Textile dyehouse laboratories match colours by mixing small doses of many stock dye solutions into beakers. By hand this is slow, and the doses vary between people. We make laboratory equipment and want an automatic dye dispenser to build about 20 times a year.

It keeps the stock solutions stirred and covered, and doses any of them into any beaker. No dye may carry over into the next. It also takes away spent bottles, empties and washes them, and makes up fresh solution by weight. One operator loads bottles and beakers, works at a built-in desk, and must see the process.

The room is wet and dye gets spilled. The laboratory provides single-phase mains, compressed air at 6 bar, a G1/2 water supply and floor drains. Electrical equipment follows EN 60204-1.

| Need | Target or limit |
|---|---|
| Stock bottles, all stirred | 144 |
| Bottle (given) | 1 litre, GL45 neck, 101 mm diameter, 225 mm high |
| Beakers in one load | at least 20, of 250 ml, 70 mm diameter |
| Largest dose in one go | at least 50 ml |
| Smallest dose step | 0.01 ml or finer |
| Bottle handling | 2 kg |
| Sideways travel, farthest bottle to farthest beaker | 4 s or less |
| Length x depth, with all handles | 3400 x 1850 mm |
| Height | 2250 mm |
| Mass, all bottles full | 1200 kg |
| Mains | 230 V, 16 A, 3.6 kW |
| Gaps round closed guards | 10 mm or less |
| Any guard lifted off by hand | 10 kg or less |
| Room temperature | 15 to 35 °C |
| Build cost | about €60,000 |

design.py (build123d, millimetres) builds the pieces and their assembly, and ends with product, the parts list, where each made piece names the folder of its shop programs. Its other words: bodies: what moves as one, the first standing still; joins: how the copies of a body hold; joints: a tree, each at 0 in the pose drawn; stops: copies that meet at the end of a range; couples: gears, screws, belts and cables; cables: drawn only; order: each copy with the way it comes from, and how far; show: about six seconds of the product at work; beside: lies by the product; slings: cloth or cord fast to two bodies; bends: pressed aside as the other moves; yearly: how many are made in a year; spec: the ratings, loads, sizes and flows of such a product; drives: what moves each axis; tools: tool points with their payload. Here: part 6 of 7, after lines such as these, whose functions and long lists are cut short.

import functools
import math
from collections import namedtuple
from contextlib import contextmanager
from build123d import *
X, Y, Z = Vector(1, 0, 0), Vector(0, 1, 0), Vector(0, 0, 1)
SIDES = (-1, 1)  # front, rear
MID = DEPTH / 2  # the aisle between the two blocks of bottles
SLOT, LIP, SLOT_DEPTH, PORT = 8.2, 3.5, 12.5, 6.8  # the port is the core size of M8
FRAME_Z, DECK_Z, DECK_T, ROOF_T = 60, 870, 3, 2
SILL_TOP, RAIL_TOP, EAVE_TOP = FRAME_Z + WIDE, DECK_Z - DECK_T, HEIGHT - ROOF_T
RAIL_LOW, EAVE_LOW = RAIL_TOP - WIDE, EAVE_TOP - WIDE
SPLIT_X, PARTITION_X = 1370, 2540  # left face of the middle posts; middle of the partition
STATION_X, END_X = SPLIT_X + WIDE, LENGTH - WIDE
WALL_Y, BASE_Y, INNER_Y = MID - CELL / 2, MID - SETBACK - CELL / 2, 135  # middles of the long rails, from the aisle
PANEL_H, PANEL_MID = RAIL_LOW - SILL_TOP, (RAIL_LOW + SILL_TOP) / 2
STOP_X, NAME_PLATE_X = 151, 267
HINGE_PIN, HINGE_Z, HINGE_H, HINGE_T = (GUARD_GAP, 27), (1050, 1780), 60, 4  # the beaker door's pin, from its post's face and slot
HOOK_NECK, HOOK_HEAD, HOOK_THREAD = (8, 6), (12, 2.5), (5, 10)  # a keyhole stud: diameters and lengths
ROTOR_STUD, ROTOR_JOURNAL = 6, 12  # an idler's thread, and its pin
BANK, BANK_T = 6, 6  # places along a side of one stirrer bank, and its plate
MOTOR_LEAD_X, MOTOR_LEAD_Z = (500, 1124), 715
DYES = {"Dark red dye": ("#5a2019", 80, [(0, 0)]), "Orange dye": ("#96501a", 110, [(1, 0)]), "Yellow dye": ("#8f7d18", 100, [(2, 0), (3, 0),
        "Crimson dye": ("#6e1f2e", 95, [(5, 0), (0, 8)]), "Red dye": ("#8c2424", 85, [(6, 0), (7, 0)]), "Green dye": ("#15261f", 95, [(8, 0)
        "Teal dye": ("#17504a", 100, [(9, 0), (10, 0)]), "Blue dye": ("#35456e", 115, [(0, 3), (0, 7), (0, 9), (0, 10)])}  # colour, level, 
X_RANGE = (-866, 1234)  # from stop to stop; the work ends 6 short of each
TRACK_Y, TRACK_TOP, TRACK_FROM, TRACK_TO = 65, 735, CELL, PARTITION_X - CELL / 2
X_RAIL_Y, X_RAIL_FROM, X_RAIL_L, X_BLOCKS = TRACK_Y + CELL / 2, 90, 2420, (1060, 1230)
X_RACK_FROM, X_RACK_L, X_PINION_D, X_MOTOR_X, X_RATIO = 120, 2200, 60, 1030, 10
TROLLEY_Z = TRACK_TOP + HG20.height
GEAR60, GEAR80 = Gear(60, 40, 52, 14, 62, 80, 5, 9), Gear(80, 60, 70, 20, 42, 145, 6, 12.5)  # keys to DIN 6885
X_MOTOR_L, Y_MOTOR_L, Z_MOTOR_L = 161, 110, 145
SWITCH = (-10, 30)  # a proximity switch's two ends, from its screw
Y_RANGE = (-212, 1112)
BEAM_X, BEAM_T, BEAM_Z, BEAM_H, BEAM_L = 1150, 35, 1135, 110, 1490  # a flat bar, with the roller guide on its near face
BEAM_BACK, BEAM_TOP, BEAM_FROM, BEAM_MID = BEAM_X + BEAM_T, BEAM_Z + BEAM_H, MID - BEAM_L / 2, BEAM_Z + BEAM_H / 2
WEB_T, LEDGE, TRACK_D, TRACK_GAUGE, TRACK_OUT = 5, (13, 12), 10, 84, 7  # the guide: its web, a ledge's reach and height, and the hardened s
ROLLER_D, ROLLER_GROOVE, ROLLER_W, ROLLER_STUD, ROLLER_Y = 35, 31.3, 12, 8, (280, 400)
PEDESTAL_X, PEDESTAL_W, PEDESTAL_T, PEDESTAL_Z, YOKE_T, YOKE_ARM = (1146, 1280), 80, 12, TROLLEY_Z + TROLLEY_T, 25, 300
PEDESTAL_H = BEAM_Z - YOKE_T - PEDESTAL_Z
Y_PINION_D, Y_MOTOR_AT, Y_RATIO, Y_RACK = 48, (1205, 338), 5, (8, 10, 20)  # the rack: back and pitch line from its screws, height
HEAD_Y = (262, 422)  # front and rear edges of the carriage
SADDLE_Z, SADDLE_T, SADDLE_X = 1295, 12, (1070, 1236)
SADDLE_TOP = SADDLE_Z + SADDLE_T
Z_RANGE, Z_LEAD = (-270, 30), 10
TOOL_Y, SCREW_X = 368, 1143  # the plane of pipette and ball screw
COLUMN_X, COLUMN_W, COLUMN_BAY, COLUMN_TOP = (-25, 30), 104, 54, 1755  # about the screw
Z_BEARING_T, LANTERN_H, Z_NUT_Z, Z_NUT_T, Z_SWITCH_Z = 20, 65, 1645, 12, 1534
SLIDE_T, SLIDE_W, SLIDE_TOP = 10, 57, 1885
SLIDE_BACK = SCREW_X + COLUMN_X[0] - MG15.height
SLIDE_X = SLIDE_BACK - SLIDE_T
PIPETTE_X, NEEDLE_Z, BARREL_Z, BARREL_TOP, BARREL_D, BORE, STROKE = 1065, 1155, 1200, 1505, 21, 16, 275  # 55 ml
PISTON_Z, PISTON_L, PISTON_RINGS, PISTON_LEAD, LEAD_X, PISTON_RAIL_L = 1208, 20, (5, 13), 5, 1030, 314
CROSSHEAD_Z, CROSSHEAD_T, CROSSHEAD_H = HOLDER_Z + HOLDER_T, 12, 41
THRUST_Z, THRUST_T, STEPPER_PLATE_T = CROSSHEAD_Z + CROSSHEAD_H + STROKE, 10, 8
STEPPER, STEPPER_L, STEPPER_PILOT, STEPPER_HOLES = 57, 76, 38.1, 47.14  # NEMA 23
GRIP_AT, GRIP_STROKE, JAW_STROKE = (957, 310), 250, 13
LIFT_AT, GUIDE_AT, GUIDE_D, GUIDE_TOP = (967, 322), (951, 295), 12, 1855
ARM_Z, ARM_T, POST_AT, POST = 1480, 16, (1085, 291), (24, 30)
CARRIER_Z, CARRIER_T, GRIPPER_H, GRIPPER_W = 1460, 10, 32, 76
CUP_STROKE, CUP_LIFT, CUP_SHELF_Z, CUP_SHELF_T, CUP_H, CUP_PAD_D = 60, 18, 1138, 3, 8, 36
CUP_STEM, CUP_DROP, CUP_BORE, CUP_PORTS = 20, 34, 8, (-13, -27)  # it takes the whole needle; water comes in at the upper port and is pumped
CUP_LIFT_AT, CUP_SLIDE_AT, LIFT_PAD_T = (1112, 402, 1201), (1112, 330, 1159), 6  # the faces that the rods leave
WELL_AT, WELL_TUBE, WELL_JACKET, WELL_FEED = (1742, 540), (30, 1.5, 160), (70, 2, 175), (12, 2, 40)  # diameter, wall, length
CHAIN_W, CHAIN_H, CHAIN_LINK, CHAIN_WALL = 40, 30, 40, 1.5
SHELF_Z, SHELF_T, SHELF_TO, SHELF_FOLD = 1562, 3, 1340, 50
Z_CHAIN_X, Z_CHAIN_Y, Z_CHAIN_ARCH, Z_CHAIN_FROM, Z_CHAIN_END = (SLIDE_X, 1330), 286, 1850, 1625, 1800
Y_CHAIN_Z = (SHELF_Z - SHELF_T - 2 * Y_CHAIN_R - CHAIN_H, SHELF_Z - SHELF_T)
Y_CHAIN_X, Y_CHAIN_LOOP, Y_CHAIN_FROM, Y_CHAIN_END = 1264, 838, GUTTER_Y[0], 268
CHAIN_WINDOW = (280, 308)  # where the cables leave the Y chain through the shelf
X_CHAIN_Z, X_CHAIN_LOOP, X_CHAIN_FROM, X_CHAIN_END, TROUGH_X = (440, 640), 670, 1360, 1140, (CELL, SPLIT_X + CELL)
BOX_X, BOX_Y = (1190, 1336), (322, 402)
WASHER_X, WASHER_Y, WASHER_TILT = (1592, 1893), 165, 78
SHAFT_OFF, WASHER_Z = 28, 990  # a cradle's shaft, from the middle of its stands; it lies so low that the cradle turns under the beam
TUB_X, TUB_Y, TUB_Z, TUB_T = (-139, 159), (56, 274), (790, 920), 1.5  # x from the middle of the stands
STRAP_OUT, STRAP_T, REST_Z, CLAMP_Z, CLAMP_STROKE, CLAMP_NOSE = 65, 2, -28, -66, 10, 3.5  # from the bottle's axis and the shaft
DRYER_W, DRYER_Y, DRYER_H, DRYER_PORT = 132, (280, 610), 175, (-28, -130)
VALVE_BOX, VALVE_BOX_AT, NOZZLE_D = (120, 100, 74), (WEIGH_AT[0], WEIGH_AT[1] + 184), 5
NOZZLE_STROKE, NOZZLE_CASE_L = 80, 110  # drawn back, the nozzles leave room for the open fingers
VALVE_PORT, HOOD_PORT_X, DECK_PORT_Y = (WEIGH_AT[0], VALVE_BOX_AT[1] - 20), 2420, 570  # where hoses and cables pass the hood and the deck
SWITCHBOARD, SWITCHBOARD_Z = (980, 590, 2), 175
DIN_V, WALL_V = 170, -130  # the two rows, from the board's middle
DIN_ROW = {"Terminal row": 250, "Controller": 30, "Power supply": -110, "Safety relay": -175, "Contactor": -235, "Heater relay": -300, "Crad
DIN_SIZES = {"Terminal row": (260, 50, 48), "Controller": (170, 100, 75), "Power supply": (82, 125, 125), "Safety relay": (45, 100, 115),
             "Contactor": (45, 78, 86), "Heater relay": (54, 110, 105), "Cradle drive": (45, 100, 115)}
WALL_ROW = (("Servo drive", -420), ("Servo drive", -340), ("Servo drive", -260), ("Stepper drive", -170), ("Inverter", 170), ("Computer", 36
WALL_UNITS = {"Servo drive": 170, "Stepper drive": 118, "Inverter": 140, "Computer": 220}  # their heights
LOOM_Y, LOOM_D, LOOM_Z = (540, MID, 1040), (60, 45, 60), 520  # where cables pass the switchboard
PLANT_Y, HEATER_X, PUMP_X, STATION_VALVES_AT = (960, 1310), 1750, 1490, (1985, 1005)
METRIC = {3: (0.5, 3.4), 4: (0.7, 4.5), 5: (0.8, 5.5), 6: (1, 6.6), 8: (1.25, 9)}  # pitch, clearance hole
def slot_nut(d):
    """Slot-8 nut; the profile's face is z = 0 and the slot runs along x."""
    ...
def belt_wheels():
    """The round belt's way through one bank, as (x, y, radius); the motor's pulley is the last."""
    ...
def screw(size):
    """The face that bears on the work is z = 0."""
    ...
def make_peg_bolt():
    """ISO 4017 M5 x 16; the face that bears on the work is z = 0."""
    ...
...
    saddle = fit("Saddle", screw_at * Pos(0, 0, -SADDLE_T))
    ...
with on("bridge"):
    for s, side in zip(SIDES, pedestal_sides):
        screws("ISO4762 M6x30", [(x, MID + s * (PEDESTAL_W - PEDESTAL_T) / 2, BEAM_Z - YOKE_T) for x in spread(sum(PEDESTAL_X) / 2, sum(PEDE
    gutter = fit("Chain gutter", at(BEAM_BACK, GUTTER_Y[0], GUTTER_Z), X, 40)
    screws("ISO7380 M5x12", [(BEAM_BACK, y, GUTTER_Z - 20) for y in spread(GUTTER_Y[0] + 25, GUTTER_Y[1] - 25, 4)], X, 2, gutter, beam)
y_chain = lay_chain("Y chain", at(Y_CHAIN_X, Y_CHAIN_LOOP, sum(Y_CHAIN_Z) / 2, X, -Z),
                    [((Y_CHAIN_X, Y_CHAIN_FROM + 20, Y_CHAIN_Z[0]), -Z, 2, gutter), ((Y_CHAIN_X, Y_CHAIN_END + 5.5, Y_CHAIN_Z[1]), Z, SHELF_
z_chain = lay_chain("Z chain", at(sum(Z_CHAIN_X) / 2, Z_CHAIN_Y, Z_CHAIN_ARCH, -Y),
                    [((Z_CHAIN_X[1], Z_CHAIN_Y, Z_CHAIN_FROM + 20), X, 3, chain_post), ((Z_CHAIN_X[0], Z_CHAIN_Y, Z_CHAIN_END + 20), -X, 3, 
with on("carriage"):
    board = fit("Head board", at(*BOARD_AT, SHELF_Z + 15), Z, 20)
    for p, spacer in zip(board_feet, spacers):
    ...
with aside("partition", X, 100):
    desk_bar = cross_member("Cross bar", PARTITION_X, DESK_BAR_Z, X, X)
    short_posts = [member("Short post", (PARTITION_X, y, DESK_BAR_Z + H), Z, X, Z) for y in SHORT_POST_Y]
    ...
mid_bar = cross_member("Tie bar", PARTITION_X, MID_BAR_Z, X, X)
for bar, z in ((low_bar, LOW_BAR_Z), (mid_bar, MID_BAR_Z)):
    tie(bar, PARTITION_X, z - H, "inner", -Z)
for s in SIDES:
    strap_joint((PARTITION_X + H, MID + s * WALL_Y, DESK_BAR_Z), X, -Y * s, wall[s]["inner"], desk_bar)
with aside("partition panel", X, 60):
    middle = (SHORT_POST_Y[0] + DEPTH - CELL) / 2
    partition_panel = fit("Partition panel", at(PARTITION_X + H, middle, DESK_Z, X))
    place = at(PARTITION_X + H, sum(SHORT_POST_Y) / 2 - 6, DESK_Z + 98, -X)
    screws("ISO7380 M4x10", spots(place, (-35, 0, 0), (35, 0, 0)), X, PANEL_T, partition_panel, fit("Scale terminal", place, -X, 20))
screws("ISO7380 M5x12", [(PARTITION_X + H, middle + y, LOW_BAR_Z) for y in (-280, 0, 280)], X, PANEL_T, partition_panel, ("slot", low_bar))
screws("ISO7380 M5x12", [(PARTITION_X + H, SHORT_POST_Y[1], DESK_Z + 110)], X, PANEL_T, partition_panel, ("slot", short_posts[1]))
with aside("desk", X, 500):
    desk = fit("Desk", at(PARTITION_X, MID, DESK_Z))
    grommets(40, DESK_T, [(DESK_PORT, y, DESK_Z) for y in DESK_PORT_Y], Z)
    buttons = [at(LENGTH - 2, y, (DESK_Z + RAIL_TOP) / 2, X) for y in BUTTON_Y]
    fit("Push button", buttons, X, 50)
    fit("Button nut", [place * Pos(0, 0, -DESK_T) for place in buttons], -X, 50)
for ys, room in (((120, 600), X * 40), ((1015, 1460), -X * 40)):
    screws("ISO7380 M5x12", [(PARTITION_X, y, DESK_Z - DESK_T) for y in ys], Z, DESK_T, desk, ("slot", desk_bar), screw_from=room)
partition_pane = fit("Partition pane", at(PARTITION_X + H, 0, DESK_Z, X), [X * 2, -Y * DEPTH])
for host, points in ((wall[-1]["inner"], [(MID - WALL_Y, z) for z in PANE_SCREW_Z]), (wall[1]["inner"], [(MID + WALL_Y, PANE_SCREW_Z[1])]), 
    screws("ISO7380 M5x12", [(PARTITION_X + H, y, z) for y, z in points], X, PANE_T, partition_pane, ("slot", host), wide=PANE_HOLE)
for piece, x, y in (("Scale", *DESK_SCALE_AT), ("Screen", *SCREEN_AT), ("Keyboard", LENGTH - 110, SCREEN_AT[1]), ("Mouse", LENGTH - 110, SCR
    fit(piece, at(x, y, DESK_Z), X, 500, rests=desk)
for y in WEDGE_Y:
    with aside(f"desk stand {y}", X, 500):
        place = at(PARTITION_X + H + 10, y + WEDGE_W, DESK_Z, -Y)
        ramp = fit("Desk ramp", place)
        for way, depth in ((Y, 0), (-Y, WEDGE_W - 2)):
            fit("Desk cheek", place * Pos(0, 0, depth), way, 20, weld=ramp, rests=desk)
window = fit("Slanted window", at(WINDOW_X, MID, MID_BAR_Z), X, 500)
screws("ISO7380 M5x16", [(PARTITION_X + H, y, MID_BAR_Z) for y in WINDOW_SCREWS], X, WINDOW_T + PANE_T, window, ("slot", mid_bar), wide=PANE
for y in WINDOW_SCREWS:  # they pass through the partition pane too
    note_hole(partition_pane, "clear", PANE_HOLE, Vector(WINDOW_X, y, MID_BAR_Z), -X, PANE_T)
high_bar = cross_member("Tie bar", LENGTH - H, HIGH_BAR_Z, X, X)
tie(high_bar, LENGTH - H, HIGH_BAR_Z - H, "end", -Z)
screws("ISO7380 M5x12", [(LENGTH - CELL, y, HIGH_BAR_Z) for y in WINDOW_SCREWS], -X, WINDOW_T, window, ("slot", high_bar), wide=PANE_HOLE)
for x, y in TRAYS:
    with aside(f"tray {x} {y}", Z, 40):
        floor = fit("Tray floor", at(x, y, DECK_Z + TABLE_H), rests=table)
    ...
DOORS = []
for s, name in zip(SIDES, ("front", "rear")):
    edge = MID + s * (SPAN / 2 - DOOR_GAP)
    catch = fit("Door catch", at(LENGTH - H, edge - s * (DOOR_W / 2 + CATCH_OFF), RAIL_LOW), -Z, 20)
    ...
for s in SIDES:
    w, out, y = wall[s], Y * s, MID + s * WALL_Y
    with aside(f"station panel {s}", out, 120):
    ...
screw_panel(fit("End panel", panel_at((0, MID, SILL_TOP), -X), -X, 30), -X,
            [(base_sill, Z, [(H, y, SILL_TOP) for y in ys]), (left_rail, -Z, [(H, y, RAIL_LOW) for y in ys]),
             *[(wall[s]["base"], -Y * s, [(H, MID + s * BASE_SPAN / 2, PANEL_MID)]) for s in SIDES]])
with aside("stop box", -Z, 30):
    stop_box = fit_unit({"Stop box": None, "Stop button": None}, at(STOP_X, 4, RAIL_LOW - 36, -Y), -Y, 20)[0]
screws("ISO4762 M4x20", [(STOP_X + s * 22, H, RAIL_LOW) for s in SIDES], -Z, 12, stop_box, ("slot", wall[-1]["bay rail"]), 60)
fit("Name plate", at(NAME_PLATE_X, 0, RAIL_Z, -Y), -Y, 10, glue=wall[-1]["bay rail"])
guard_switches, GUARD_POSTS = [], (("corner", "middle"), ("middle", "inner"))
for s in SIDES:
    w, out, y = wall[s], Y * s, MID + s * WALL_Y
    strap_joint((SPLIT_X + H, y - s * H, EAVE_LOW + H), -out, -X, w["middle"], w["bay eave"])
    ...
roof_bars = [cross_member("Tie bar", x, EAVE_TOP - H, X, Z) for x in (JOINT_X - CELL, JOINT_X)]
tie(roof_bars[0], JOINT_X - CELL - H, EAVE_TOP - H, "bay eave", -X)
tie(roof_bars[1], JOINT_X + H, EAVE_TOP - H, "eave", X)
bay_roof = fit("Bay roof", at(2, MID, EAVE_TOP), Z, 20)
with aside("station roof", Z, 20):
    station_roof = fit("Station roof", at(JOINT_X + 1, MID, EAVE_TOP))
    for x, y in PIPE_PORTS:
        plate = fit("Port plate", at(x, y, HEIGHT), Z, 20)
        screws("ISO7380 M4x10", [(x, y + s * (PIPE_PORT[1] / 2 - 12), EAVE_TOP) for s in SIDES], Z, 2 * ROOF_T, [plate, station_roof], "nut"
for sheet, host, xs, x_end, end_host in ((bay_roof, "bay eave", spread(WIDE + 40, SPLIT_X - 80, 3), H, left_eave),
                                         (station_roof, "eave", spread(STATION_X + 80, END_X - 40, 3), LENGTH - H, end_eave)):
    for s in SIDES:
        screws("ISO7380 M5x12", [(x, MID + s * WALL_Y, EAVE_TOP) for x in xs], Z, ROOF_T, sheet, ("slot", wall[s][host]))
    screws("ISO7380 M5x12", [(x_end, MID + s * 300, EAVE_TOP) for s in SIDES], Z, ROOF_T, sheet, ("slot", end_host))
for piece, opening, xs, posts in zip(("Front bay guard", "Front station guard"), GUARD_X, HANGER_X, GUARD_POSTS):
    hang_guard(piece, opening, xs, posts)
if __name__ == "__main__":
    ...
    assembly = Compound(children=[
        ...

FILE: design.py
        *[place * piece for piece in [screw("ISO4762 M5x45")] for place in COPIES["ISO4762 M5x45"]],  # ISO4762 M5x45
        *[place * piece for piece in [screw("ISO4762 M6x20")] for place in COPIES["ISO4762 M6x20"]],  # ISO4762 M6x20
        *[place * piece for piece in [screw("ISO4762 M6x25")] for place in COPIES["ISO4762 M6x25"]],  # ISO4762 M6x25
        *[place * piece for piece in [screw("ISO4762 M6x30")] for place in COPIES["ISO4762 M6x30"]],  # ISO4762 M6x30
        *[place * piece for piece in [screw("ISO4762 M8x50")] for place in COPIES["ISO4762 M8x50"]],  # ISO4762 M8x50
        *[place * piece for piece in [screw("ISO4762 M8x90")] for place in COPIES["ISO4762 M8x90"]],  # ISO4762 M8x90
        *[place * piece for piece in [screw("ISO4762 M8x100")] for place in COPIES["ISO4762 M8x100"]],  # ISO4762 M8x100
        *[place * piece for piece in [screw("ISO7380 M3x5")] for place in COPIES["ISO7380 M3x5"]],  # ISO7380 M3x5
        *[place * piece for piece in [screw("ISO7380 M3x6")] for place in COPIES["ISO7380 M3x6"]],  # ISO7380 M3x6
        *[place * piece for piece in [screw("ISO7380 M3x8")] for place in COPIES["ISO7380 M3x8"]],  # ISO7380 M3x8
        *[place * piece for piece in [screw("ISO7380 M3x12")] for place in COPIES["ISO7380 M3x12"]],  # ISO7380 M3x12
        *[place * piece for piece in [screw("ISO7380 M4x8")] for place in COPIES["ISO7380 M4x8"]],  # ISO7380 M4x8
        *[place * piece for piece in [screw("ISO7380 M4x10")] for place in COPIES["ISO7380 M4x10"]],  # ISO7380 M4x10
        *[place * piece for piece in [screw("ISO7380 M4x12")] for place in COPIES["ISO7380 M4x12"]],  # ISO7380 M4x12
        *[place * piece for piece in [screw("ISO7380 M4x16")] for place in COPIES["ISO7380 M4x16"]],  # ISO7380 M4x16
        *[place * piece for piece in [screw("ISO7380 M4x20")] for place in COPIES["ISO7380 M4x20"]],  # ISO7380 M4x20
        *[place * piece for piece in [screw("ISO7380 M5x8")] for place in COPIES["ISO7380 M5x8"]],  # ISO7380 M5x8
        *[place * piece for piece in [screw("ISO7380 M5x10")] for place in COPIES["ISO7380 M5x10"]],  # ISO7380 M5x10
        *[place * piece for piece in [screw("ISO7380 M5x12")] for place in COPIES["ISO7380 M5x12"]],  # ISO7380 M5x12
        *[place * piece for piece in [screw("ISO7380 M5x14")] for place in COPIES["ISO7380 M5x14"]],  # ISO7380 M5x14
        *[place * piece for piece in [screw("ISO7380 M5x16")] for place in COPIES["ISO7380 M5x16"]],  # ISO7380 M5x16
        *[place * piece for piece in [make_peg_bolt()] for place in COPIES["ISO4017 M5x16"]],  # ISO4017 M5x16
        *[place * piece for piece in [screw("ISO7380 M6x10")] for place in COPIES["ISO7380 M6x10"]],  # ISO7380 M6x10
        *[place * piece for piece in [screw("ISO7380 M6x12")] for place in COPIES["ISO7380 M6x12"]],  # ISO7380 M6x12
        *[place * piece for piece in [screw("ISO7380 M6x14")] for place in COPIES["ISO7380 M6x14"]],  # ISO7380 M6x14
        *[place * piece for piece in [screw("ISO7380 M8x25")] for place in COPIES["ISO7380 M8x25"]],  # ISO7380 M8x25
        *[place * piece for piece in [screw("ISO10642 M5x12")] for place in COPIES["ISO10642 M5x12"]],  # ISO10642 M5x12
        *[place * piece for piece in [screw("ISO10642 M5x16")] for place in COPIES["ISO10642 M5x16"]],  # ISO10642 M5x16
        *[place * piece for piece in [nut(3)] for place in COPIES["Nut M3"]],  # Nut M3
        *[place * piece for piece in [nut(4)] for place in COPIES["Nut M4"]],  # Nut M4
        *[place * piece for piece in [nut(5)] for place in COPIES["Nut M5"]],  # Nut M5
        *[place * piece for piece in [nut(6)] for place in COPIES["Nut M6"]],  # Nut M6
        *[place * piece for piece in [nut(12)] for place in COPIES["Nut M12"]],  # Nut M12
        *[place * piece for piece in [slot_nut(4)] for place in COPIES["Slot nut M4"]],  # Slot nut M4
        *[place * piece for piece in [slot_nut(5)] for place in COPIES["Slot nut M5"]],  # Slot nut M5
        *[place * piece for piece in [slot_nut(6)] for place in COPIES["Slot nut M6"]],  # Slot nut M6
    ])


# ======================================================================== Product

PROFILE, PLATE, SHEET, PANEL = "aluminium 6063-T6", "aluminium 6061-T6", "aluminium 5052-H32", "steel DC01"
STAINLESS, TURNING, ACETAL = "stainless steel 304", "stainless steel 303", "acetal (POM)"
ANODISED, BLACK, GREY = "anodised aluminium", "#232426 paint", "#9ba4ac paint"
MADE = {
    (PROFILE, ANODISED): "Long post, Corner post, Base post, Station rail, Bay rail, End rail, Cross rail, Bay end rail, Base rail, Outer bearer, Inner bearer, Deck bearer, "
                         "Station bearer, Track beam, Track post, Partition post, Bearer post, Inner post, Cross bar, Tie bar, Short post, Front strut, Rear strut, Hanger",
    (PLATE, "aluminium"): "Trolley, Yoke, Beam, Saddle, Apron, Column, Lift pad, Bearing block, Lantern, Nut bracket, Slide plate, Barrel holder, Crosshead, Thrust plate, "
                          "Stepper plate, Gripper post, Gripper arm, Rod steady, Gripper carrier, Motor pulley, Stop lug, X stop",
    (PLATE, GREY): "Pedestal side, Pedestal web, Motor hood",
    (PLATE, BLACK): "Washer stand, Motor stand, Cradle cheek, End block",
    (SHEET, "aluminium"): "Bank plate, Strut plate, Chain gutter, Chain trough, Chain hanger, Chain post, Chain arm, Port plate, Name plate, Barrel keeper",
    (SHEET, "#e6e6e2 paint"): "Bay roof, Station roof",
    (SHEET, GREY): "Hood lid",
    (SHEET, BLACK): "Black cover, Cover side, Lift cover, Head box, Head box end, Desk cheek, Desk ramp",
    (PANEL, GREY): "Front panel, Rear panel, Bay panel, End panel, Step panel, Partition panel, Door",
    ("galvanised steel DX51D", "zinc steel"): "Switchboard, Plant shelf",
    ("mild steel S235", "zinc steel"): "Foot plate",
    (STAINLESS, "stainless steel"): "Bay deck, Washer deck, Beaker deck, Tub, Tub end, Drain stub, Scale shelf, Weigh hood, Valve box, Nozzle arm, Tray table, Tray top, Tray floor, "
                                    "Tray handle, Desk, Finger, Drip tray, Rinse cup, Sensor bracket, Bearing keeper, Washer jet, Water nozzle, Stand cap, Chain shelf, "
                                    "Well floor, Well tube, Well jacket, Well feed",
    (STAINLESS, "#1f2a3c paint"): "Washer fascia",
    (STAINLESS, BLACK): "Cradle strap",
    (STAINLESS, "#4a4b48 paint"): "Dryer cover, Dryer end",
    (TURNING, "stainless steel"): "Piston rod, Cradle pin",
    ("steel C45", "chrome"): "Guide rod",
    (ACETAL, "#262626 plastic"): "Peg, Small peg, Cap, Cap post, Cradle ring",
    (ACETAL, "white plastic"): "Barrel sleeve",
    (ACETAL, "#8fb0d4 plastic"): "Finger pad",
    ("PTFE", "#2b2b2b plastic"): "Piston",
    ("acrylic", "clear"): "End pane, Side pane, Bay guard, Station guard, Front bay guard, Front station guard, Partition pane, Slanted window",
    ("rubber EPDM", "black rubber"): "Cup pad",
    ("FR4", "green plastic"): "Head board",
}
# What is sold as such: its name, then (piece, finish, grams) for each of its parts
BOUGHT = {
    "corner bracket for slot 8 profile, 38 x 38 x 28": [("Corner bracket", "aluminium", 30)],
    "panel block for slot 8 profile, M4": [("Panel block", "grey plastic", 14)],
    "self-adhesive EPDM glazing strip 4 x 17, 5300 long": [("End gasket", "black rubber", 320)],
    "self-adhesive EPDM glazing strip 4 x 17, 1550 long": [("Side gasket", "black rubber", 90)],
    "sawn spruce packing block 90 x 90 x 58": [("Timber block", "spruce", 220)],
    "sawn spruce packing batten 160 x 30 x 58": [("Timber batten", "spruce", 130)],
    "door hinge for slot 8 profile, with stop at 90 degrees": [("Hinge leaf", "aluminium", 40), ("Hinge flap", "aluminium", 30)],
    "bow handle 96, M5": [("Guard handle", "black plastic", 35)],
    "clear bow handle 96, with brass inserts M5": [("Lifting handle", "clear", 35)],
    "keyhole stud M5 x 10, neck 8 x 6, slotted head 12": [("Guard hook", "stainless steel", 6)],
    "magnetic guard catch with coded safety switch 24 V": [("Guard switch", "black plastic", 55)],
    "striker plate for a magnetic guard catch": [("Guard striker", "stainless steel", 65)],
    "levelling foot M12 x 75, base 70": [("Levelling foot", "zinc steel", 300)],
    "pivot hinge for slot 8 profile, pin 6, left": [("Left pivot", "stainless steel", 45)],
    "pivot hinge for slot 8 profile, pin 6, right": [("Right pivot", "stainless steel", 45)],
    "flanged plain bush 6 x 8 x 7": [("Pivot bush", "bronze", 2)],
    "quarter-turn lock 22 with friction spring": [("Lock body", GREY, 25), ("Lock spindle", GREY, 15), ("Lock ring", "zinc steel", 12), ("Lock cam", "zinc steel", 18)],
    "STUD M5x12": [("Earth stud", "zinc steel", 2)],
    "ring terminal M5 for 2.5 mm2": [("Ring terminal", "brass", 1.5)],
    "rubber bumper 15 x 8 with stud M4 x 6": [("Bumper", "black rubber", 4)],
    "hexagon spacer M6 x 155, male and female": [("Hood post", "zinc steel", 105)],
    "tee M12 x 1.5 with two push-in check valves, for 150 C": [("Jet tee", "stainless steel", 95)],
    "flat washer EPDM 18 x 32 x 2": [("Barrel cushion", "black rubber", 1)],
    "ISO4035 M6": [("Rod nut", "stainless steel", 1.4)],
    "magnetic door catch with coded safety switch 24 V": [("Door catch", "black plastic", 60)],
    "emergency stop button in box, two contacts": [("Stop box", "#d9b526 plastic", 130), ("Stop button", "#c8322b plastic", 40)],
    "breaker box with isolator, 30 mA RCD, 16 A breakers 230 V and cable glands": [("Breaker box", "#c9ccca plastic", 1100), ("Breaker lid", "#5f7d9c plastic", 150)],
    "filter fan 230 V 20 W, cut-out 223": [("Filter fan", "#c4c2b8 plastic", 1400)],
    "push button 22 mm, 24 V": [("Push button", "black plastic", 35), ("Button nut", "black plastic", 3)],
    "profile rail guide HG20": [("X rail", "steel", 5300), ("X block", "steel", 300)],
    "track roller guide rail 110, aluminium with two hardened shafts of 10": [("Y guide", "anodised aluminium", 5100)],
    "track roller 35 for shaft 10, with stud M8": [("Y roller stud", "steel", 30), ("Y roller", "steel", 55)],
    "ISO4035 M8": [("Roller nut", "zinc steel", 3)],
    "miniature rail guide MGN15": [("Z rail", "steel", 470), ("Z block", "steel", 60)],
    "miniature rail guide MGN12": [("Piston rail", "steel", 200), ("Piston block", "steel", 35)],
    "rack and pinion, module 2, 30 teeth": [("X rack", "blackened steel", 8000), ("X pinion", "blackened steel", 420)],
    "rack and pinion, module 2, 24 teeth, the rack of acetal": [("Y rack", "#7fae7a plastic", 690), ("Y pinion", "steel", 290)],
    "planetary gearbox 80, ratio 10, with clamp hub": [("X gear case", GREY, 2300), ("X gear input", "steel", 300), ("X gear output", "steel", 600)],
    "planetary gearbox 60, ratio 5, with clamp hub and long shaft": [("Y gear case", BLACK, 650), ("Y gear input", "steel", 100), ("Y gear output", "steel", 200)],
    "servo motor 230 V 750 W 2.4 N m with absolute encoder": [("X motor", BLACK, 2200), ("X motor rotor", "steel", 700)],
    "servo motor 230 V 400 W 1.27 N m with absolute encoder": [("Y motor", "aluminium", 950), ("Y motor rotor", "steel", 350)],
    "servo motor 230 V 400 W 1.27 N m with absolute encoder and 24 V spring brake": [("Z motor", BLACK, 1400), ("Z motor rotor", "steel", 380)],
    "stepper motor NEMA 23, 24 V 2.8 A 1.9 N m": [("Stepper", BLACK, 780), ("Stepper rotor", "steel", 270)],
    "induction motor IEC 56 B14, 230 V 90 W, 6 poles, with thermal switch": [("Stirrer motor", "#8d9196 paint", 2400), ("Stirrer motor shaft", "steel", 800), ("Fan cowl", "#9db4c8 paint", 150)],
    "planetary gear motor 24 V 30 W, 6 N m, with encoder and brake": [("Washer motor", BLACK, 1150), ("Washer motor shaft", "steel", 150)],
    "ball screw 16 x 10 with flange nut": [("Z ball screw", "steel", 720), ("Z ball nut", "steel", 220)],
    "ball screw 8 x 5 with flange nut": [("Piston screw", "steel", 130), ("Piston nut", "steel", 25)],
    "lock nut M12 x 1": [("Z lock nut", "blackened steel", 13)],
    "lock nut M6 x 0.75": [("Piston lock nut", "blackened steel", 3)],
    "jaw coupling with clamp hubs, 10 and 14": [("Z coupling", "aluminium", 75)],
    "beam coupling with clamp hubs, 5 and 6.35": [("Piston coupling", "aluminium", 16)],
    "air cylinder ISO 6432, 16 x 250, stainless rod, with reed switches and pilot check valve": [("Lift cylinder", BLACK, 170), ("Lift rod", "stainless steel", 80)],
    "pneumatic gripper actuator, angular jaws, bore 32, spring closed": [("Gripper", "aluminium", 300), ("Gripper jaw", "steel", 70)],
    "guided air cylinder 10 x 18, stainless rods, with reed switches": [("Cup lift case", "aluminium", 65), ("Cup lift rods", "stainless steel", 25)],
    "guided air cylinder 10 x 60, stainless rods, with reed switches": [("Cup slide case", "aluminium", 105), ("Cup slide rods", "stainless steel", 40)],
    "guided air cylinder 10 x 80, stainless rods, with reed switches": [("Nozzle slide case", "aluminium", 125), ("Nozzle slide rods", "stainless steel", 46)],
    "short-stroke air cylinder 16 x 10, stainless rod, with pilot check valve": [("Clamp cylinder", "aluminium", 55), ("Clamp rod", "stainless steel", 18)],
    "bellows suction cup 26, M5": [("Suction cup", "black rubber", 20)],
    "plain bush 12 x 14 x 12": [("Guide bush", "bronze", 4)],
    "inductive proximity switch 24 V, PNP": [("Proximity switch", "black plastic", 15)],
    "diffuse light sensor 24 V with M8 plug": [("Needle sensor", "black plastic", 15)],
    "energy chain 40 x 30, 1420 long, with strain relief at both ends": [("X chain", "black plastic", 570)],
    "energy chain 40 x 30, 1100 long, with strain relief at both ends": [("Y chain", "black plastic", 440)],
    "energy chain 40 x 30, 600 long, with strain relief at both ends": [("Z chain", "black plastic", 240)],
    "valve terminal, five 5/2 valves 24 V 1 W, with vacuum ejector": [("Head valves", "black plastic", 220)],
    "valve terminal, five 5/2 valves 24 V 1 W, with 3 bar regulator": [("Station valves", "black plastic", 220)],
    "hexagon spacer M3 x 15": [("Board spacer", "brass", 3)],
    "calibrated glass pipette 55 ml, bore 16": [("Barrel", "clear", 110)],
    "dosing needle 2 x 45 with cone": [("Needle", "stainless steel", 12)],
    "O-ring 12 x 2 FKM": [("Piston ring", "black rubber", 0.2)],

    "laboratory bottle 1000 ml, GL45": [("Bottle", "clear", 560)],
    "glass beaker 250 ml": [("Beaker", "clear", 100)],
    "PTFE magnetic stir bar 8 x 28": [("Stir bar", "white plastic", 5)],
    "hexagon spacer M5 x 34, male": [("Deck pillar", "zinc steel", 15)],
    "idler pulley 62 for round belt 4, ball bearing, with stud M6": [("Rotor stud", "zinc steel", 20), ("Rotor", "aluminium", 110)],
    "block magnet NdFeB 30 x 15 x 10, magnetised lengthwise": [("Rotor magnet", "chrome", 34)],
    "round PU belt 4, welded endless, 4600 long, stretched by 7 per cent": [("Stirrer belt", "green rubber", 75)],
    "self-adhesive rubber buffer 20 x 5": [("Rest pad", "black rubber", 2)],
    "MAGNET 20x5": [("Bar magnet", "chrome", 12)],
    "compressed-air heater 230 V 400 W with thermostat and thermal fuse": [("Air heater", "zinc steel", 900)],
    "water heater 25 l, 230 V 1500 W, with thermostat, cut-out and safety valve": [("Water heater", "white paint", 9500)],
    "water manifold G1/2 with seven solenoid valves 24 V 8 W": [("Water valves", "brass", 3100)],
    "self-priming diaphragm pump 24 V 12 W, 1.5 l/min": [("Drain pump", "black plastic", 420)],
    "air filter, regulator and dump valve G1/4, 24 V 2 W": [("Air unit", "aluminium", 1300)],
    "dosing manifold with three solenoid valves 24 V 4 W": [("Dosing valves", "stainless steel", 500)],
    "precision scale 2200 g x 0.01 g, 24 V": [("Scale", "#a9c4de plastic", 3500)],
    "scale terminal 24 V": [("Scale terminal", "black plastic", 300)],
    "LCD screen 19 inch, 230 V 25 W": [("Screen", "black plastic", 3600)],
    "USB keyboard": [("Keyboard", "black plastic", 550)],
    "USB mouse": [("Mouse", "black plastic", 90)],
    "DIN rail 35 x 7.5": [("DIN rail", "zinc steel", 260)],
    "row of terminal blocks with earth terminals and fuses, rail clip": [("Terminal row", "grey plastic", 520)],
    "PLC with motion control, 24 V 15 W, rail clip": [("Controller", "grey plastic", 700)],
    "power supply 230 V to 24 V 20 A, rail clip": [("Power supply", "aluminium", 1400)],
    "safety relay, two channels, 24 V, rail clip": [("Safety relay", "yellow plastic", 300)],
    "contactor 25 A, four poles, coil 24 V, rail clip": [("Contactor", "grey plastic", 370)],
    "solid-state relay 230 V, three channels of 10 A, rail clip": [("Heater relay", "black plastic", 550)],
    "DC motor drive 24 V, two channels of 3 A with brake outputs, rail clip": [("Cradle drive", "grey plastic", 250)],
    "servo drive 230 V 750 W, 4.2 A, 12.6 A peak, with dynamic brake": [("Servo drive", "grey plastic", 1400)],
    "stepper drive 24 V 4.2 A": [("Stepper drive", "black plastic", 230)],
    "frequency inverter 230 V 750 W": [("Inverter", "grey plastic", 1300)],
    "industrial PC 24 V 40 W": [("Computer", "black paint", 2600)],
}
BEARING_NAMES = {"625": "BEARING 625", "626": "BEARING 626", "6000": "BEARING 6000", "6001": "BEARING 6001", "7001": "angular contact bearing 7001"}


def thread(male, d, pitch, z0, z1):
    return {"male": male, "d": d, "pitch": pitch, "from": [0, 0, z0], "to": [0, 0, z1]}


Z_TOP, LEAD_TOP = COLUMN_TOP + Z_BEARING_T - SADDLE_TOP, THRUST_Z + THRUST_T - BARREL_TOP
THREADS = {"Levelling foot": [thread(True, 12, 1.75, 16, 90)], "Push button": [thread(True, 22, 1, 0, -14)], "Button nut": [thread(False, 22, 1, 0, -6)],
           "Lock body": [thread(True, 22, 1, 0, -15)], "Lock ring": [thread(False, 22, 1, 0, -6)], "Bumper": [thread(True, 4, 0.7, 0, -6)], "Hood post": [thread(True, 6, 1, 0, -16)],
           "Deck pillar": [thread(True, 5, 0.8, 0, -BANK_T)], "Rotor stud": [thread(True, ROTOR_STUD, 1, 0, -BANK_T)],
           "Z ball screw": [thread(True, 12, 1, Z_TOP, Z_TOP + 10)], "Z lock nut": [thread(False, 12, 1, 0, 8)],
           "Piston screw": [thread(True, 6, 0.75, LEAD_TOP, LEAD_TOP + 8)], "Piston lock nut": [thread(False, 6, 0.75, 0, 6)],
           "Lift cylinder": [thread(True, 16, 1.5, 0, -17)], "Lift rod": [thread(True, 6, 1, CARRIER_Z + 1 - ARM_Z - ARM_T, CARRIER_Z + 17 - ARM_Z - ARM_T)],
           "Suction cup": [thread(True, 5, 0.8, 0, 7)], "Gripper": [thread(False, 5, 0.8, -GRIPPER_H, 9 - GRIPPER_H)], "Board spacer": [thread(False, 3, 0.5, 0, 15)],
           "Piston": [thread(False, 5, 0.8, PISTON_L, PISTON_L - 13.5)], "Piston rod": [thread(True, 5, 0.8, -2, -12)], "Y roller stud": [thread(True, ROLLER_STUD, 1.25, 15, 22)],
           "Washer jet": [thread(True, 12, 1.5, -9, -22)], "Jet tee": [thread(False, 12, 1.5, 13, -1.5)], "Guard hook": [thread(True, HOOK_THREAD[0], 0.8, 0, -HOOK_THREAD[1])]}
for piece, holes in HOLES.items():
    if piece != "Board spacer" and any(piece == part[0] for parts in BOUGHT.values() for part in parts):
        THREADS.setdefault(piece, []).extend({"male": False, "d": d, "pitch": METRIC[d][0], "from": tuple(point), "to": tuple(point + way * (depth + METRIC[d][0]))}
                                             for kind, d, point, way, depth in holes.values() if kind == "tap")

pieces = {name: {"folder": name.lower().replace(" ", "_"), "material": material, "finish": finish} for (material, finish), names in MADE.items() for name in names.split(", ")}
pieces |= {name: {"bought": bought, "finish": finish, "grams": grams} for bought, parts in BOUGHT.items() for name, finish, grams in parts}
pieces |= {name: {"bought": "dye solution", "finish": f"{colour} plastic", "material": "water", "grams": 6 * level, "prop": True} for name, (colour, level, _) in DYES.items()}
for name in COPIES:
    if name.startswith("ISO"):
        pieces[name] = {"bought": name}
    elif name.startswith("Nut M"):
        pieces[name] = {"bought": f"ISO4032 {name[4:]}"}
    elif name.startswith("Slot nut"):
        d = int(name[-1])
        pieces[name] = {"bought": f"slot nut 8, M{d}", "finish": "zinc steel", "grams": 9, "threads": [thread(False, d, METRIC[d][0], -0.5, -LIP - 5)]}
    elif name.startswith("Grommet"):
        pieces[name] = {"bought": f"EPDM {name.lower()}", "finish": "black rubber", "material": "rubber", "grams": int(name.split()[1]) // 8}
    elif name.endswith("er ring"):
        pieces[name] = {"bought": BEARING_NAMES[name.split()[0]], "finish": "steel"}
for name, threads in THREADS.items():
    if threads:
        pieces[name]["threads"] = threads
for names, material in ((("Barrel", "Bottle", "Beaker"), "glass"), (("Stirrer belt", "Rest pad", "Suction cup", "Bumper", "Barrel cushion", "End gasket", "Side gasket"), "rubber"), (("Piston ring",), "rubber FKM"),
                        (("Lifting handle",), "PC")):
    for name in names:
        pieces[name]["material"] = material
for name in ("Timber block", "Timber batten"):
    pieces[name]["material"] = "spruce"
for name in ("X chain", "Y chain", "Z chain"):
    pieces[name] |= {"material": "PA6", "flexible": True}

joints, couples, drives = [], [], []


def joint(body, kind, base, point, axis, limits=None, name=None, **more):
    joints.append({"name": name or body, "type": kind, "on": base, "moves": body, "at": tuple(point), "axis": tuple(axis), **({"range": list(limits)} if limits else {}), **more})


def drive(name, by, rated, peak, speed, **more):
    drives.append({"joint": name, "by": list(by), "rated": rated, "peak": peak, "speed": speed, **more})


def geared(follower, driver, ratio, *between):
    couples.append({"follows": follower, "drive": driver, "ratio": ratio, "between": [f"{piece}-1" for piece in between], "unit": True})


joint("bridge", "slide", "frame", (X_BLOCKS[0], MID, TRACK_TOP), X, X_RANGE, "X")
joint("carriage", "slide", "bridge", (BEAM_X - TRACK_OUT, sum(ROLLER_Y) / 2, BEAM_MID), Y, Y_RANGE, "Y")
for roller in ROLLERS:
    joint(BODY[roller], "hinge", "carriage", PLACE[roller].position, X)
joint("slide", "slide", "carriage", (SLIDE_BACK, TOOL_Y, Z_NUT_Z), Z, Z_RANGE, "Z")
joint("piston", "slide", "slide", (PIPETTE_X, TOOL_Y, CROSSHEAD_Z), Z, (0, STROKE))
for axis, base, point, d, ratio, way in (("X", "bridge", (X_MOTOR_X, MID, TROLLEY_Z), X_PINION_D, X_RATIO, -1), ("Y", "carriage", (*Y_MOTOR_AT, SADDLE_Z), Y_PINION_D, Y_RATIO, 1)):
    joint(f"{axis} pinion", "hinge", base, point, Z)
    joint(f"{axis} rotor", "hinge", base, point, Z)
    geared(f"{axis} pinion", axis, way * 360 / (math.pi * d), f"{axis} pinion", f"{axis} rack")
    geared(f"{axis} rotor", f"{axis} pinion", ratio, f"{axis} gear input", f"{axis} gear output")
joint("Z screw", "hinge", "carriage", (SCREW_X, TOOL_Y, COLUMN_TOP), Z)
joint("piston screw", "hinge", "slide", (LEAD_X, TOOL_Y, THRUST_Z), Z)
geared("Z screw", "Z", -360 / Z_LEAD, "Z ball screw", "Z ball nut")
geared("piston screw", "piston", -360 / PISTON_LEAD, "Piston screw", "Piston nut")
drive("X", ("X motor-1", "X motor rotor-1"), 720, 2100, 800)  # 2.4 N m x 10 on a radius of 30, less losses
drive("Y", ("Y motor-1", "Y motor rotor-1"), 240, 700, 800)  # 1.27 N m x 5 on a radius of 24
drive("Z", z_motor, 700, 2000, 400, brake=True)  # 1.27 N m on a lead of 10
drive("piston", stepper, 330, 500, 60)  # 0.3 N m at 720 rpm on a lead of 5; a full step is 5 microlitres
joint("gripper", "slide", "carriage", (*GUIDE_AT, ARM_Z), Z, (-GRIP_STROKE, 0), "gripper lift")
drive("gripper lift", lift, 100, 100, 300)  # 6 bar under the piston
for s, jaw in zip(SIDES, jaws):
    joint(BODY[jaw], "hinge", "gripper", PLACE[jaw].position, -X * s, (0, JAW_STROKE))
    drive(BODY[jaw], (gripper, jaw), 2.4, 2.4, 90)  # 20 N at the pad, which closes under the bead of the neck
joint("cup lift", "slide", "carriage", CUP_LIFT_AT, Z, (0, CUP_LIFT))
joint("cup", "slide", "cup lift", CUP_SLIDE_AT, Y, (0, CUP_STROKE), "cup slide")
joint("nozzles", "slide", "frame", PLACE[nozzle_case].position, -Y, (0, NOZZLE_STROKE))
for name, by, speed in (("cup lift", cup_lift, 100), ("cup slide", cup_slide, 200)):
    drive(name, by, 40, 47, speed)  # 6 bar on a bore of 10, in and out
drive("nozzles", (nozzle_case, nozzle_rods), 19, 23, 200)  # 3 bar on a bore of 10, in and out
for number, (motor, clamp, swing) in enumerate(WASHERS, 1):
    joint(f"cradle {number}", "hinge", "frame", swing.position, Y, (WASHER_TILT - 180, WASHER_TILT))  # from mouth down to upright; it clears the beam all the way
    joint(f"clamp {number}", "slide", f"cradle {number}", PLACE[clamp[0]].position, -Plane(swing).x_dir, (0, CLAMP_STROKE))
    drive(f"cradle {number}", motor, 6, 12, 90, brake=True)
    drive(f"clamp {number}", clamp, 60, 60, 40)  # 3 bar on a bore of 16; it meets the bottle after 5.5
for motor, shaft, pulley, belt, rotors in STIRRERS:
    joint(BODY[shaft], "hinge", "frame", PLACE[shaft].position, Z)
    drive(BODY[shaft], (motor, shaft), 0.95, 1.9, 2850)  # up to 317 rpm at the rotors; the inverter sets 190
    for rotor, wheel in zip(rotors, belt_wheels()):
        joint(BODY[rotor], "hinge", "frame", PLACE[rotor].position, Z)
        couples.append({"follows": BODY[rotor], "drive": BODY[shaft], "between": [rotor, pulley], "belt": belt, "crossed": wheel[2] * belt_wheels()[-1][2] < 0})
for door, catch, lock, pivot, s in DOORS:
    joint(BODY[door], "hinge", "frame", pivot + Z * PANEL_MID, Z * s, (0, 115), holds_by=[catch, door], after={BODY[lock[1]]: 90})
    joint(BODY[lock[1]], "hinge", BODY[door], PLACE[lock[1]].position, X, (0, 90), holds_by=lock)
joint("beaker door", "hinge", "frame", beaker_pin + Z * HINGE_Z[0], Z, (0, 90), holds_by=[guard_switches[2], striker])

stops = [{"joint": name, "at": end, "between": list(pair)} for name, end, pair in (
    *[("X", end, pair) for end, *pair in zip(X_RANGE, x_bumpers, x_stops)], *[("Y", end, pair) for end, *pair in zip(Y_RANGE, y_bumpers, y_stops)],
    ("Z", Z_RANGE[0], (z_blocks[0], saddle)), ("Z", Z_RANGE[1], (z_blocks[2], bearing_block)), ("piston", 0, (crosshead, holder)), ("piston", STROKE, (crosshead, thrust)),
    ("beaker door", 0, (beaker_door, beaker_stop)), ("beaker door", 90, hinges[0]))]

bodies = {"frame": []}
for name, body in BODY.items():
    bodies.setdefault(body, []).append(name)

# Supply rails
#   230 V 16 A: mains cable, breaker box (isolator, RCD, breakers), terminal row (fuses, earth terminals). Direct: power supply 1.6 A, fan, screen.
#     Through three poles of the contactor: the servo drives (2 A on average), the inverter (2.5 A) and the heater relay, which feeds the water heater (6.5 A)
#     or the two air heaters (1.7 A each), never both: 13 A in all.
#   Earth: a wire from the terminal row to a stud of its own on the frame, switchboard, plant shelf, washer deck, front panel and each door; motors and heaters by their cables.
#   24 V 20 A from the power supply, 13 A drawn: controller, computer, safety relay, scales, head board (1 A, fused); after the contactor's fourth pole,
#     stepper drive, cradle drive, drain pump (0.5 A) and valves.
#   Air at 6 bar from the air unit, whose valve dumps it on a stop. Head valves: gripper lift, jaws, suction cup, cup lift, cup slide.
#     Station valves, at 3 bar: two clamps, two air heaters, nozzle slide. Water valves: rinse cup, wash well, two jets, solution maker, cold and hot supply.
# Washing the pipette
#   On the way: the cup lift seals the rinse cup on the needle's hub; the piston draws water and throws it back, and the drain pump takes it off.
#   Between dyes: the pipette dips into the wash well, whose water rises round the barrel and runs over to the drain.
# Drivers and inputs
#   X motor 4.2 A (12.6 peak), Y and Z motors 2.8 A (8.4 peak): a servo drive each, by one hybrid cable with power, encoder and, for Z, the 24 V 0.4 A brake pair.
#   Stepper 2.8 A: stepper drive; its cable also carries the piston's home switch. Stirrer motors 4 x 0.7 A: inverter. Cradle motors 1.3 A with encoder and brake: cradle drive.
#   Head valves, reed switches, needle sensor, Y and Z switches: head board, by one 16-core cable to the controller. X switches, push buttons, drain pump, all other valves: controller.
#   Scales and terminal: computer, by serial line. Stop button, door catches and the three guard switches, in series: safety relay, two channels; it drops the contactor, so that the brakes close and the valves shut.
#   Without mains, each servo drive shorts its motor through its dynamic brake, so that bridge and carriage do not coast.
# Hoses end in push-in fittings, or over a stub under a worm clip. These, the cable ties, the reed switches' leads and the wiring on the switchboard are left out
cables = []
DARK, ORANGE, BLUE, GREEN, PALE = "black rubber", "#c8743a plastic", "#2f5fa0 plastic", "#1d4a44 plastic", "#c9c9c4 plastic"


def cable(d, finish, *way):
    """A cable along straight runs with round corners. `way`: a body's name, then its points; a fourth number is a corner's own radius."""
    corners, body = [], "frame"
    for item in way:
        if isinstance(item, str):
            body = item
        else:
            corners.append((body, Vector(item[:3]), item[3] if len(item) > 3 else 4 * d))
    runs = [b[1] - a[1] for a, b in zip(corners, corners[1:])]
    through = [(*corners[0][:2], runs[0])]
    for k, ((body, point, radius), before, after) in enumerate(zip(corners[1:], runs, runs[1:])):
        room = min(before.length * (0.49 if k else 0.9), after.length * (0.49 if k < len(runs) - 2 else 0.9))
        back = min(radius * math.tan(math.radians(before.get_angle(after)) / 2) + 1, room)
        through += [(body, point - before.normalized() * back, before), (body, point + after.normalized() * back, after)]
    through.append((*corners[-1][:2], runs[-1]))
    cables.append({"d": d, "finish": finish, "through": [[body, tuple(point), tuple(way.normalized())] for body, point, way in through]})


BOARD_X = PARTITION_X + H + SWITCHBOARD[2]
DIN_Z, WALL_Z = (board_at * Pos(0, DIN_V)).position.Z, (board_at * Pos(0, WALL_V)).position.Z


def from_board(unit, hole, u, v, number=0):
    """From a unit on the switchboard through one of its holes; (u, v) is the cable's place in the hole."""
    if unit in DIN_ROW:
        y, z, x, lead = MID + DIN_ROW[unit] + u, DIN_Z - DIN_SIZES[unit][1] / 2, BOARD_X + 20, -22
    else:
        y, z, x, lead = MID + [w for piece, w in WALL_ROW if piece == unit][number], WALL_Z + WALL_UNITS[unit] / 2, BOARD_X + 60, 40
    return [(x, y, z), (x, y, z + lead), (BOARD_X + 130, (y + LOOM_Y[hole]) / 2, LOOM_Z + v), (BOARD_X + 50, LOOM_Y[hole] + u, LOOM_Z + v), (PARTITION_X - 80, LOOM_Y[hole] + u, LOOM_Z + v)]


def from_water(k):
    """Out of the k-th water valve and over the shelf's edge."""
    x = 2200 + 34 * (k - 3)
    return [(x, 1045, 162), (x, 1005, 165), (x, 950, 225)]


def x_lane(u, v):
    """Through the X chain and up the pedestal; u across the chain, v toward its outside."""
    low, high, r = X_CHAIN_Z[0] + CHAIN_H / 2 - v, X_CHAIN_Z[1] - CHAIN_H / 2 + v, (X_CHAIN_Z[1] - X_CHAIN_Z[0] - CHAIN_H) / 2 + v
    riser = sum(PEDESTAL_X) / 2 - v
    return [(STATION_X + 60, MID + u, low), (X_CHAIN_LOOP - r, MID + u, low, r), (X_CHAIN_LOOP - r, MID + u, high, r), "bridge", (riser, MID + u, high), (riser, MID + u, DECK_Z + 60)]

def y_lane(u, v):
    """On through the yoke and the Y chain."""
    low, high, r = Y_CHAIN_Z[0] + CHAIN_H / 2 - v, Y_CHAIN_Z[1] - CHAIN_H / 2 + v, (Y_CHAIN_Z[1] - Y_CHAIN_Z[0] - CHAIN_H) / 2 + v
    x, window = Y_CHAIN_X + u, PEDESTAL_X[1] - 34 - v
    return [*x_lane(u, v), (window, MID + u, BEAM_Z - 70), (window, MID + u, BEAM_Z + 45), (x, Y_CHAIN_FROM - 50, BEAM_Z + 55 - v), (x, Y_CHAIN_FROM - 50, low),
            (x, Y_CHAIN_LOOP + r, low, r), (x, Y_CHAIN_LOOP + r, high, r), "carriage", (x, sum(CHAIN_WINDOW) / 2 - v, high)]


# The arm
X_SOCKET, Y_SOCKET, Z_SOCKET = (hood_top - 40, SADDLE_TOP + GEAR60.length + Y_MOTOR_L - 26, SLIDE_TOP + 74)
ARCH_R = (Z_CHAIN_X[1] - Z_CHAIN_X[0] - CHAIN_H) / 2
cable(9, ORANGE, *from_board("Servo drive", 1, 4, -6), *x_lane(4, -6), (1219, MID, PEDESTAL_Z + PEDESTAL_H - 90), (1125, MID, PEDESTAL_Z + PEDESTAL_H - 90), (1105, MID, X_SOCKET),
      (X_MOTOR_X + 48, MID, X_SOCKET))
cable(9, ORANGE, *from_board("Servo drive", 1, -13, -6, 1), *y_lane(-13, -6), (1251, 290, Y_SOCKET + 20), (1235, 272, Y_SOCKET), (Y_MOTOR_AT[0], 272, Y_SOCKET), (Y_MOTOR_AT[0], Y_MOTOR_AT[1] - 38, Y_SOCKET))
cable(9, ORANGE, *from_board("Servo drive", 1, -13, 4, 2), *y_lane(-13, 4), (1251, 290, 1690), (1225, TOOL_Y, 1760), (1225, TOOL_Y, Z_SOCKET), (SCREW_X + 38, TOOL_Y, Z_SOCKET))
cable(8, ORANGE, *from_board("Stepper drive", 1, 13, 4), *y_lane(13, 4), (1277, 290, 1590), (1315, Z_CHAIN_Y, 1600), (1315, Z_CHAIN_Y, Z_CHAIN_ARCH + ARCH_R, ARCH_R),
      (1107, Z_CHAIN_Y, Z_CHAIN_ARCH + ARCH_R, ARCH_R), "slide", (1107, Z_CHAIN_Y, 1778), (1032, 322, 1790, 60), (1032, 322, 1880), (LEAD_X, 300, 1945),
      (LEAD_X, TOOL_Y - STEPPER / 2, 1945))
cable(3, DARK, "slide", (SLIDE_X - 4, TOOL_Y + 21, CROSSHEAD_Z + 12 + SWITCH[1]), (SLIDE_X - 4, TOOL_Y + 21, 1770), (PIPETTE_X + 7, TOOL_Y + 21, 1800), (PIPETTE_X + 7, TOOL_Y + 21, 1925),
      (PIPETTE_X + 7, TOOL_Y + 10, 1945), (LEAD_X + STEPPER / 2, TOOL_Y + 10, 1945))
cable(8, DARK, *from_board("Controller", 1, 4, 6), *y_lane(4, 6), (1268, 288, 1616), (1268, 345, 1616), (1268, 345, SHELF_Z + 16.6))
cable(6, BLUE, (2150, 1205, 333), (2150, 1205, 400), (2050, MID - 4, 449), *y_lane(-4, 6), (1260, 288, 1608), (1260, 350, 1608), (BOX_X[0] + 37, 350, 1606))
CUP_IN, CUP_OUT = ((PIPETTE_X + CUP_STEM / 2, TOOL_Y - CUP_STROKE, CUP_SHELF_Z + z) for z in CUP_PORTS)
CUP_HOSE_Y = HEAD_Y[0]  # beside the saddle, since the front posts pass just ahead of it
PUMP_IN, PUMP_OUT = ((PUMP_X + u, plant_y - 37, SILL_TOP + 33) for u in (-11, 11))
cable(4, GREEN, *from_water(0), (2000, MID + 13, 461), *y_lane(13, -6), (1277, 296, 1500), (1150, 282, 1450), (1056, CUP_HOSE_Y, 1380), (1056, CUP_HOSE_Y, 1320),
      "cup", (1056, CUP_HOSE_Y, 1190), (1056, CUP_HOSE_Y, CUP_IN[2]), (1104, CUP_HOSE_Y, CUP_IN[2]), (1104, *CUP_IN[1:]), CUP_IN)
cable(6, DARK, PUMP_IN, (PUMP_IN[0], 1040, PUMP_IN[2]), (1620, 900, 330), (1620, MID - 4, 461), *y_lane(-4, -6), (1260, 296, 1490), (1150, 282, 1440), (1064, CUP_HOSE_Y, 1375), (1064, CUP_HOSE_Y, 1320),
      "cup", (1064, CUP_HOSE_Y, 1190), (1064, CUP_HOSE_Y, CUP_OUT[2]), (1112, CUP_HOSE_Y, CUP_OUT[2]), (1112, *CUP_OUT[1:]), CUP_OUT)


def from_box(k, *start):
    """Out of the head box and down in front of the column, as the k-th line of the bundle."""
    u, v = 5 * (k % 3 - 1), 5 * (k // 3 - 1.5)
    return ["carriage", *start, (BOX_X[0] + 23 + u, BOX_Y[0] + 8, SHELF_Z + 30 + v), (BOX_X[0] + 23 + u, 296 - u, SHELF_Z + 30 + v), (1155 - v, 296 - u, SHELF_Z + 30 + v), (1150 - v, 266 - u, 1510)]


TO_ARM, TO_APRON = (1040, 268, 1508), [(1140, 257, 1330), (1120, 257, 1290), (1113, 268, 1262)]
AIR_LINES = ([TO_ARM, (990, 274, 1508), (985, 300, 1507), (975, 316, 1507)], [TO_ARM, (992, 272, 1511), (992, 324, 1511), (992, 324, 1816), (977, 322, 1816)],
             *[[(1050, y, 1505), "gripper", (1030, y, 1650), (1000, y, 1650), (1000, y, z), (995, port, z), (975, port, z)] for y, z, port in ((268, 1446, 300), (262, 1438, 316))],  # loops for the lift
             *[[*TO_APRON, (1112, 350, z), (1112, 386, z)] for z in (1246, 1222)], *[[*TO_APRON, "cup lift", (1112, y, 1200), (1112, y, 1175)] for y in (340, 372)])
for k, way in enumerate(AIR_LINES):
    cable(4, DARK, *from_box(k, (BOX_X[0] + 18 + 5 * (k % 3), 336, SHELF_Z + 22 + 5 * (k // 3))), *way)
SENSOR_LEADS = ([*TO_APRON, (1113, 412, 1268), (1065.5, 412, 1235), (1065.5, 417.5, 1192.5)], [(1180, 280, 1420), (1202, 292, 1360), (1202, 292, 1286), (1203, 310, 1291), (1193, 310, 1291)],
                [(1166, 290, 1510), (1166, 311, Z_SWITCH_Z), (SLIDE_BACK + 41.5, 312, Z_SWITCH_Z)])
cable(3, DARK, "carriage", *[(BEAM_BACK + 2, lug_y + s * 25, SADDLE_Z - 4) for s in SIDES])  # the two Y switches share one lead
for k, way in enumerate(SENSOR_LEADS, 9):
    cable(4, DARK, *from_box(k, (1240 + 8 * (k - 9), 335, SHELF_Z + 16.6), (1240 + 8 * (k - 9), 335, SHELF_Z + 34 + 5 * (k - 9))), *way)

# The stirrers, the stop button and the X switches
for k, (motor, *_) in enumerate(STIRRERS):
    s, (x, y, _) = SIDES[k // 2], PLACE[motor].position
    port, lane, z = MOTOR_LEAD_X[k % 2], MID + s * (BASE_Y - 70 - 12 * (k % 2)), MOTOR_LEAD_Z - 3
    cable(7, DARK, *from_board("Inverter", 1 + s, -18 + 9 * (k % 2), 0), (2350, lane, z), (port, lane, z), (port, y - s * 130, z),
          (x - 61, y - s * 75, 760), (x - 61, y - s * 34, 760))
cable(6, PALE, *from_board("Safety relay", 0, 0, 0), (2350, 375, MOTOR_LEAD_Z + 4), (MOTOR_LEAD_X[0], 375, MOTOR_LEAD_Z + 4), (MOTOR_LEAD_X[0], 225, MOTOR_LEAD_Z + 4), (300, 225, 770),
      (66, 70, 770), (70, 55, 715), (110, 48, 688), (STOP_X, 40, 688), (STOP_X, 40, RAIL_LOW - 72))
for k, (s, name) in enumerate(zip(SIDES, x_switches)):
    x, y, z = spots(PLACE[name], (SWITCH[0], 0, 3))[0]
    down = x - s * 25
    cable(4, DARK, *from_board("Controller", 2, 5 * k, 12), (2400, 960, 628), *[(1500, 960, 628)] * (s < 0), (down, 960, 628), (down, y, 628), (down, y, z, 12), (x, y, z))


# The stations
def from_valves(k, j):
    """Up from port j of the k-th station valve."""
    x, y = STATION_VALVES_AT[0] + 10 * (k - 2), STATION_VALVES_AT[1] + 16 * j - 8
    return [(x, y, SILL_TOP + 51), (x, y, 300 + 12 * j)]


def through_deck(x, u, v, low, high):
    return [(x + u, DECK_PORT_Y + v, low), (x + u, DECK_PORT_Y + v, high)]


for k, (x, (_, clamp, swing)) in enumerate(zip(WASHER_X, WASHERS)):
    heater_y, heater_z = DRYER_Y[0] + 200, DECK_Z + 48
    shaft = x + SHAFT_OFF
    cable(6, DARK, *from_board("Cradle drive", 0, 8 * k, 12), *through_deck(x, -12, 4, 640, WASHER_Z), (shaft, 500, WASHER_Z), (shaft, TUB_Y[1] + 148.5, WASHER_Z))
    cable(6, DARK, *from_board("Heater relay", 0, 8 * k, -12), *through_deck(x, 12, 4, 620, heater_z + 28), (x + 8, heater_y + 35, heater_z + 28))
    cable(12, BLUE, *from_water(2 + k), (shaft, 500, 300), (shaft, WASHER_Y, 500), (shaft, WASHER_Y, TUB_Z[0] - 66))
    cable(8, BLUE, *from_valves(2 + k, 0), *through_deck(x, -5, -9, 600, 895), (x - 22, heater_y + 75, heater_z), (x - 22, heater_y + 45, heater_z))
    cable(8, PALE, (x + 22, heater_y + 45, heater_z), (x + 22, heater_y + 75, heater_z), *through_deck(x, 5, -9, 895, TUB_Z[0] - 36), (shaft, 300, TUB_Z[0] - 36), (shaft, WASHER_Y + 28, TUB_Z[0] - 36))
    for j, u in enumerate((-3, 3)):  # to the clamp, with a loop for the cradle's half turn
        port, top = spots(swing, (STRAP_OUT + 7 + 15 * j, 14.5, CLAMP_Z))[0], (x + DRYER_PORT[0] + u, sum(DRYER_Y) / 2 + DRYER_PORT[1])
        cable(4, DARK, *from_valves(k, j), *through_deck(x, u, 12, 580, 1000), (*top, 1010), (*top, 1078), (x + 125, 300 + u, 1082), BODY[clamp[0]], tuple(port + Y * 35), tuple(port))
cable(12, BLUE, *from_water(1), (WELL_AT[0], 620, 320), (*WELL_AT, 500), (*WELL_AT, DECK_Z - WELL_FEED[2]))
PORT_X, PORT_Y = VALVE_PORT


def through_hood(u, v, low, high):
    """Through the deck, along the inside of the weigh hood and up into the valve box."""
    z = DECK_Z + 70 + u
    return [*through_deck(HOOD_PORT_X, u, v, low, z), (HOOD_PORT_X - 40, PORT_Y + v, z), (PORT_X + u, PORT_Y + v, z), (PORT_X + u, PORT_Y + v, high)]


cable(10, BLUE, *from_water(4), *through_hood(-7, -4, 400, 1024), (PORT_X - 7, PORT_Y + 26, 1028))
cable(5, DARK, *from_board("Controller", 0, 16, 0), *through_hood(6, 8, 600, 1050), (PORT_X + 20, PORT_Y + 38, 1055))
for j, y in enumerate((-48, 38)):  # to the nozzle slide
    cable(4, DARK, *from_valves(4, j), *through_hood(8, -2 - 5 * j, 560, 1030), (PORT_X + 33 + 5 * j, VALVE_BOX_AT[1] + 4, 1055),
          (PORT_X + 33 + 5 * j, VALVE_BOX_AT[1] + 4, 1101), (PORT_X + 34, VALVE_BOX_AT[1] + y, 1092), (PORT_X + 16, VALVE_BOX_AT[1] + y, 1092))
for k in range(3):
    tip, x, y = PLACE[f"Water nozzle-{k + 1}"].position + Z * 7, PORT_X + 32 + 4 * k, VALVE_BOX_AT[1] - 2
    valve = (PORT_X + 26 * (k - 1), VALVE_BOX_AT[1] + 16, 1058)
    cable(4, PALE, valve, (valve[0], y + 6, 1058), (x, y, 1064), (x, y, 1101), (x + 45, y - 60, 1101), (x + 40, y - 95, 1122 + 2 * k), "nozzles", (tip.X, tip.Y, 1129), tuple(tip))
cable(8, BLUE, (2200, 1205, 333), (2200, 1205, 390), (2045, 1005, 330), (2045, 1005, 150), (STATION_VALVES_AT[0] + 26, STATION_VALVES_AT[1], 150))
cable(6, DARK, *from_board("Controller", 2, -12, -4), (1930, 1005, 420), (1930, 1005, 150), (STATION_VALVES_AT[0] - 26, STATION_VALVES_AT[1], 150))
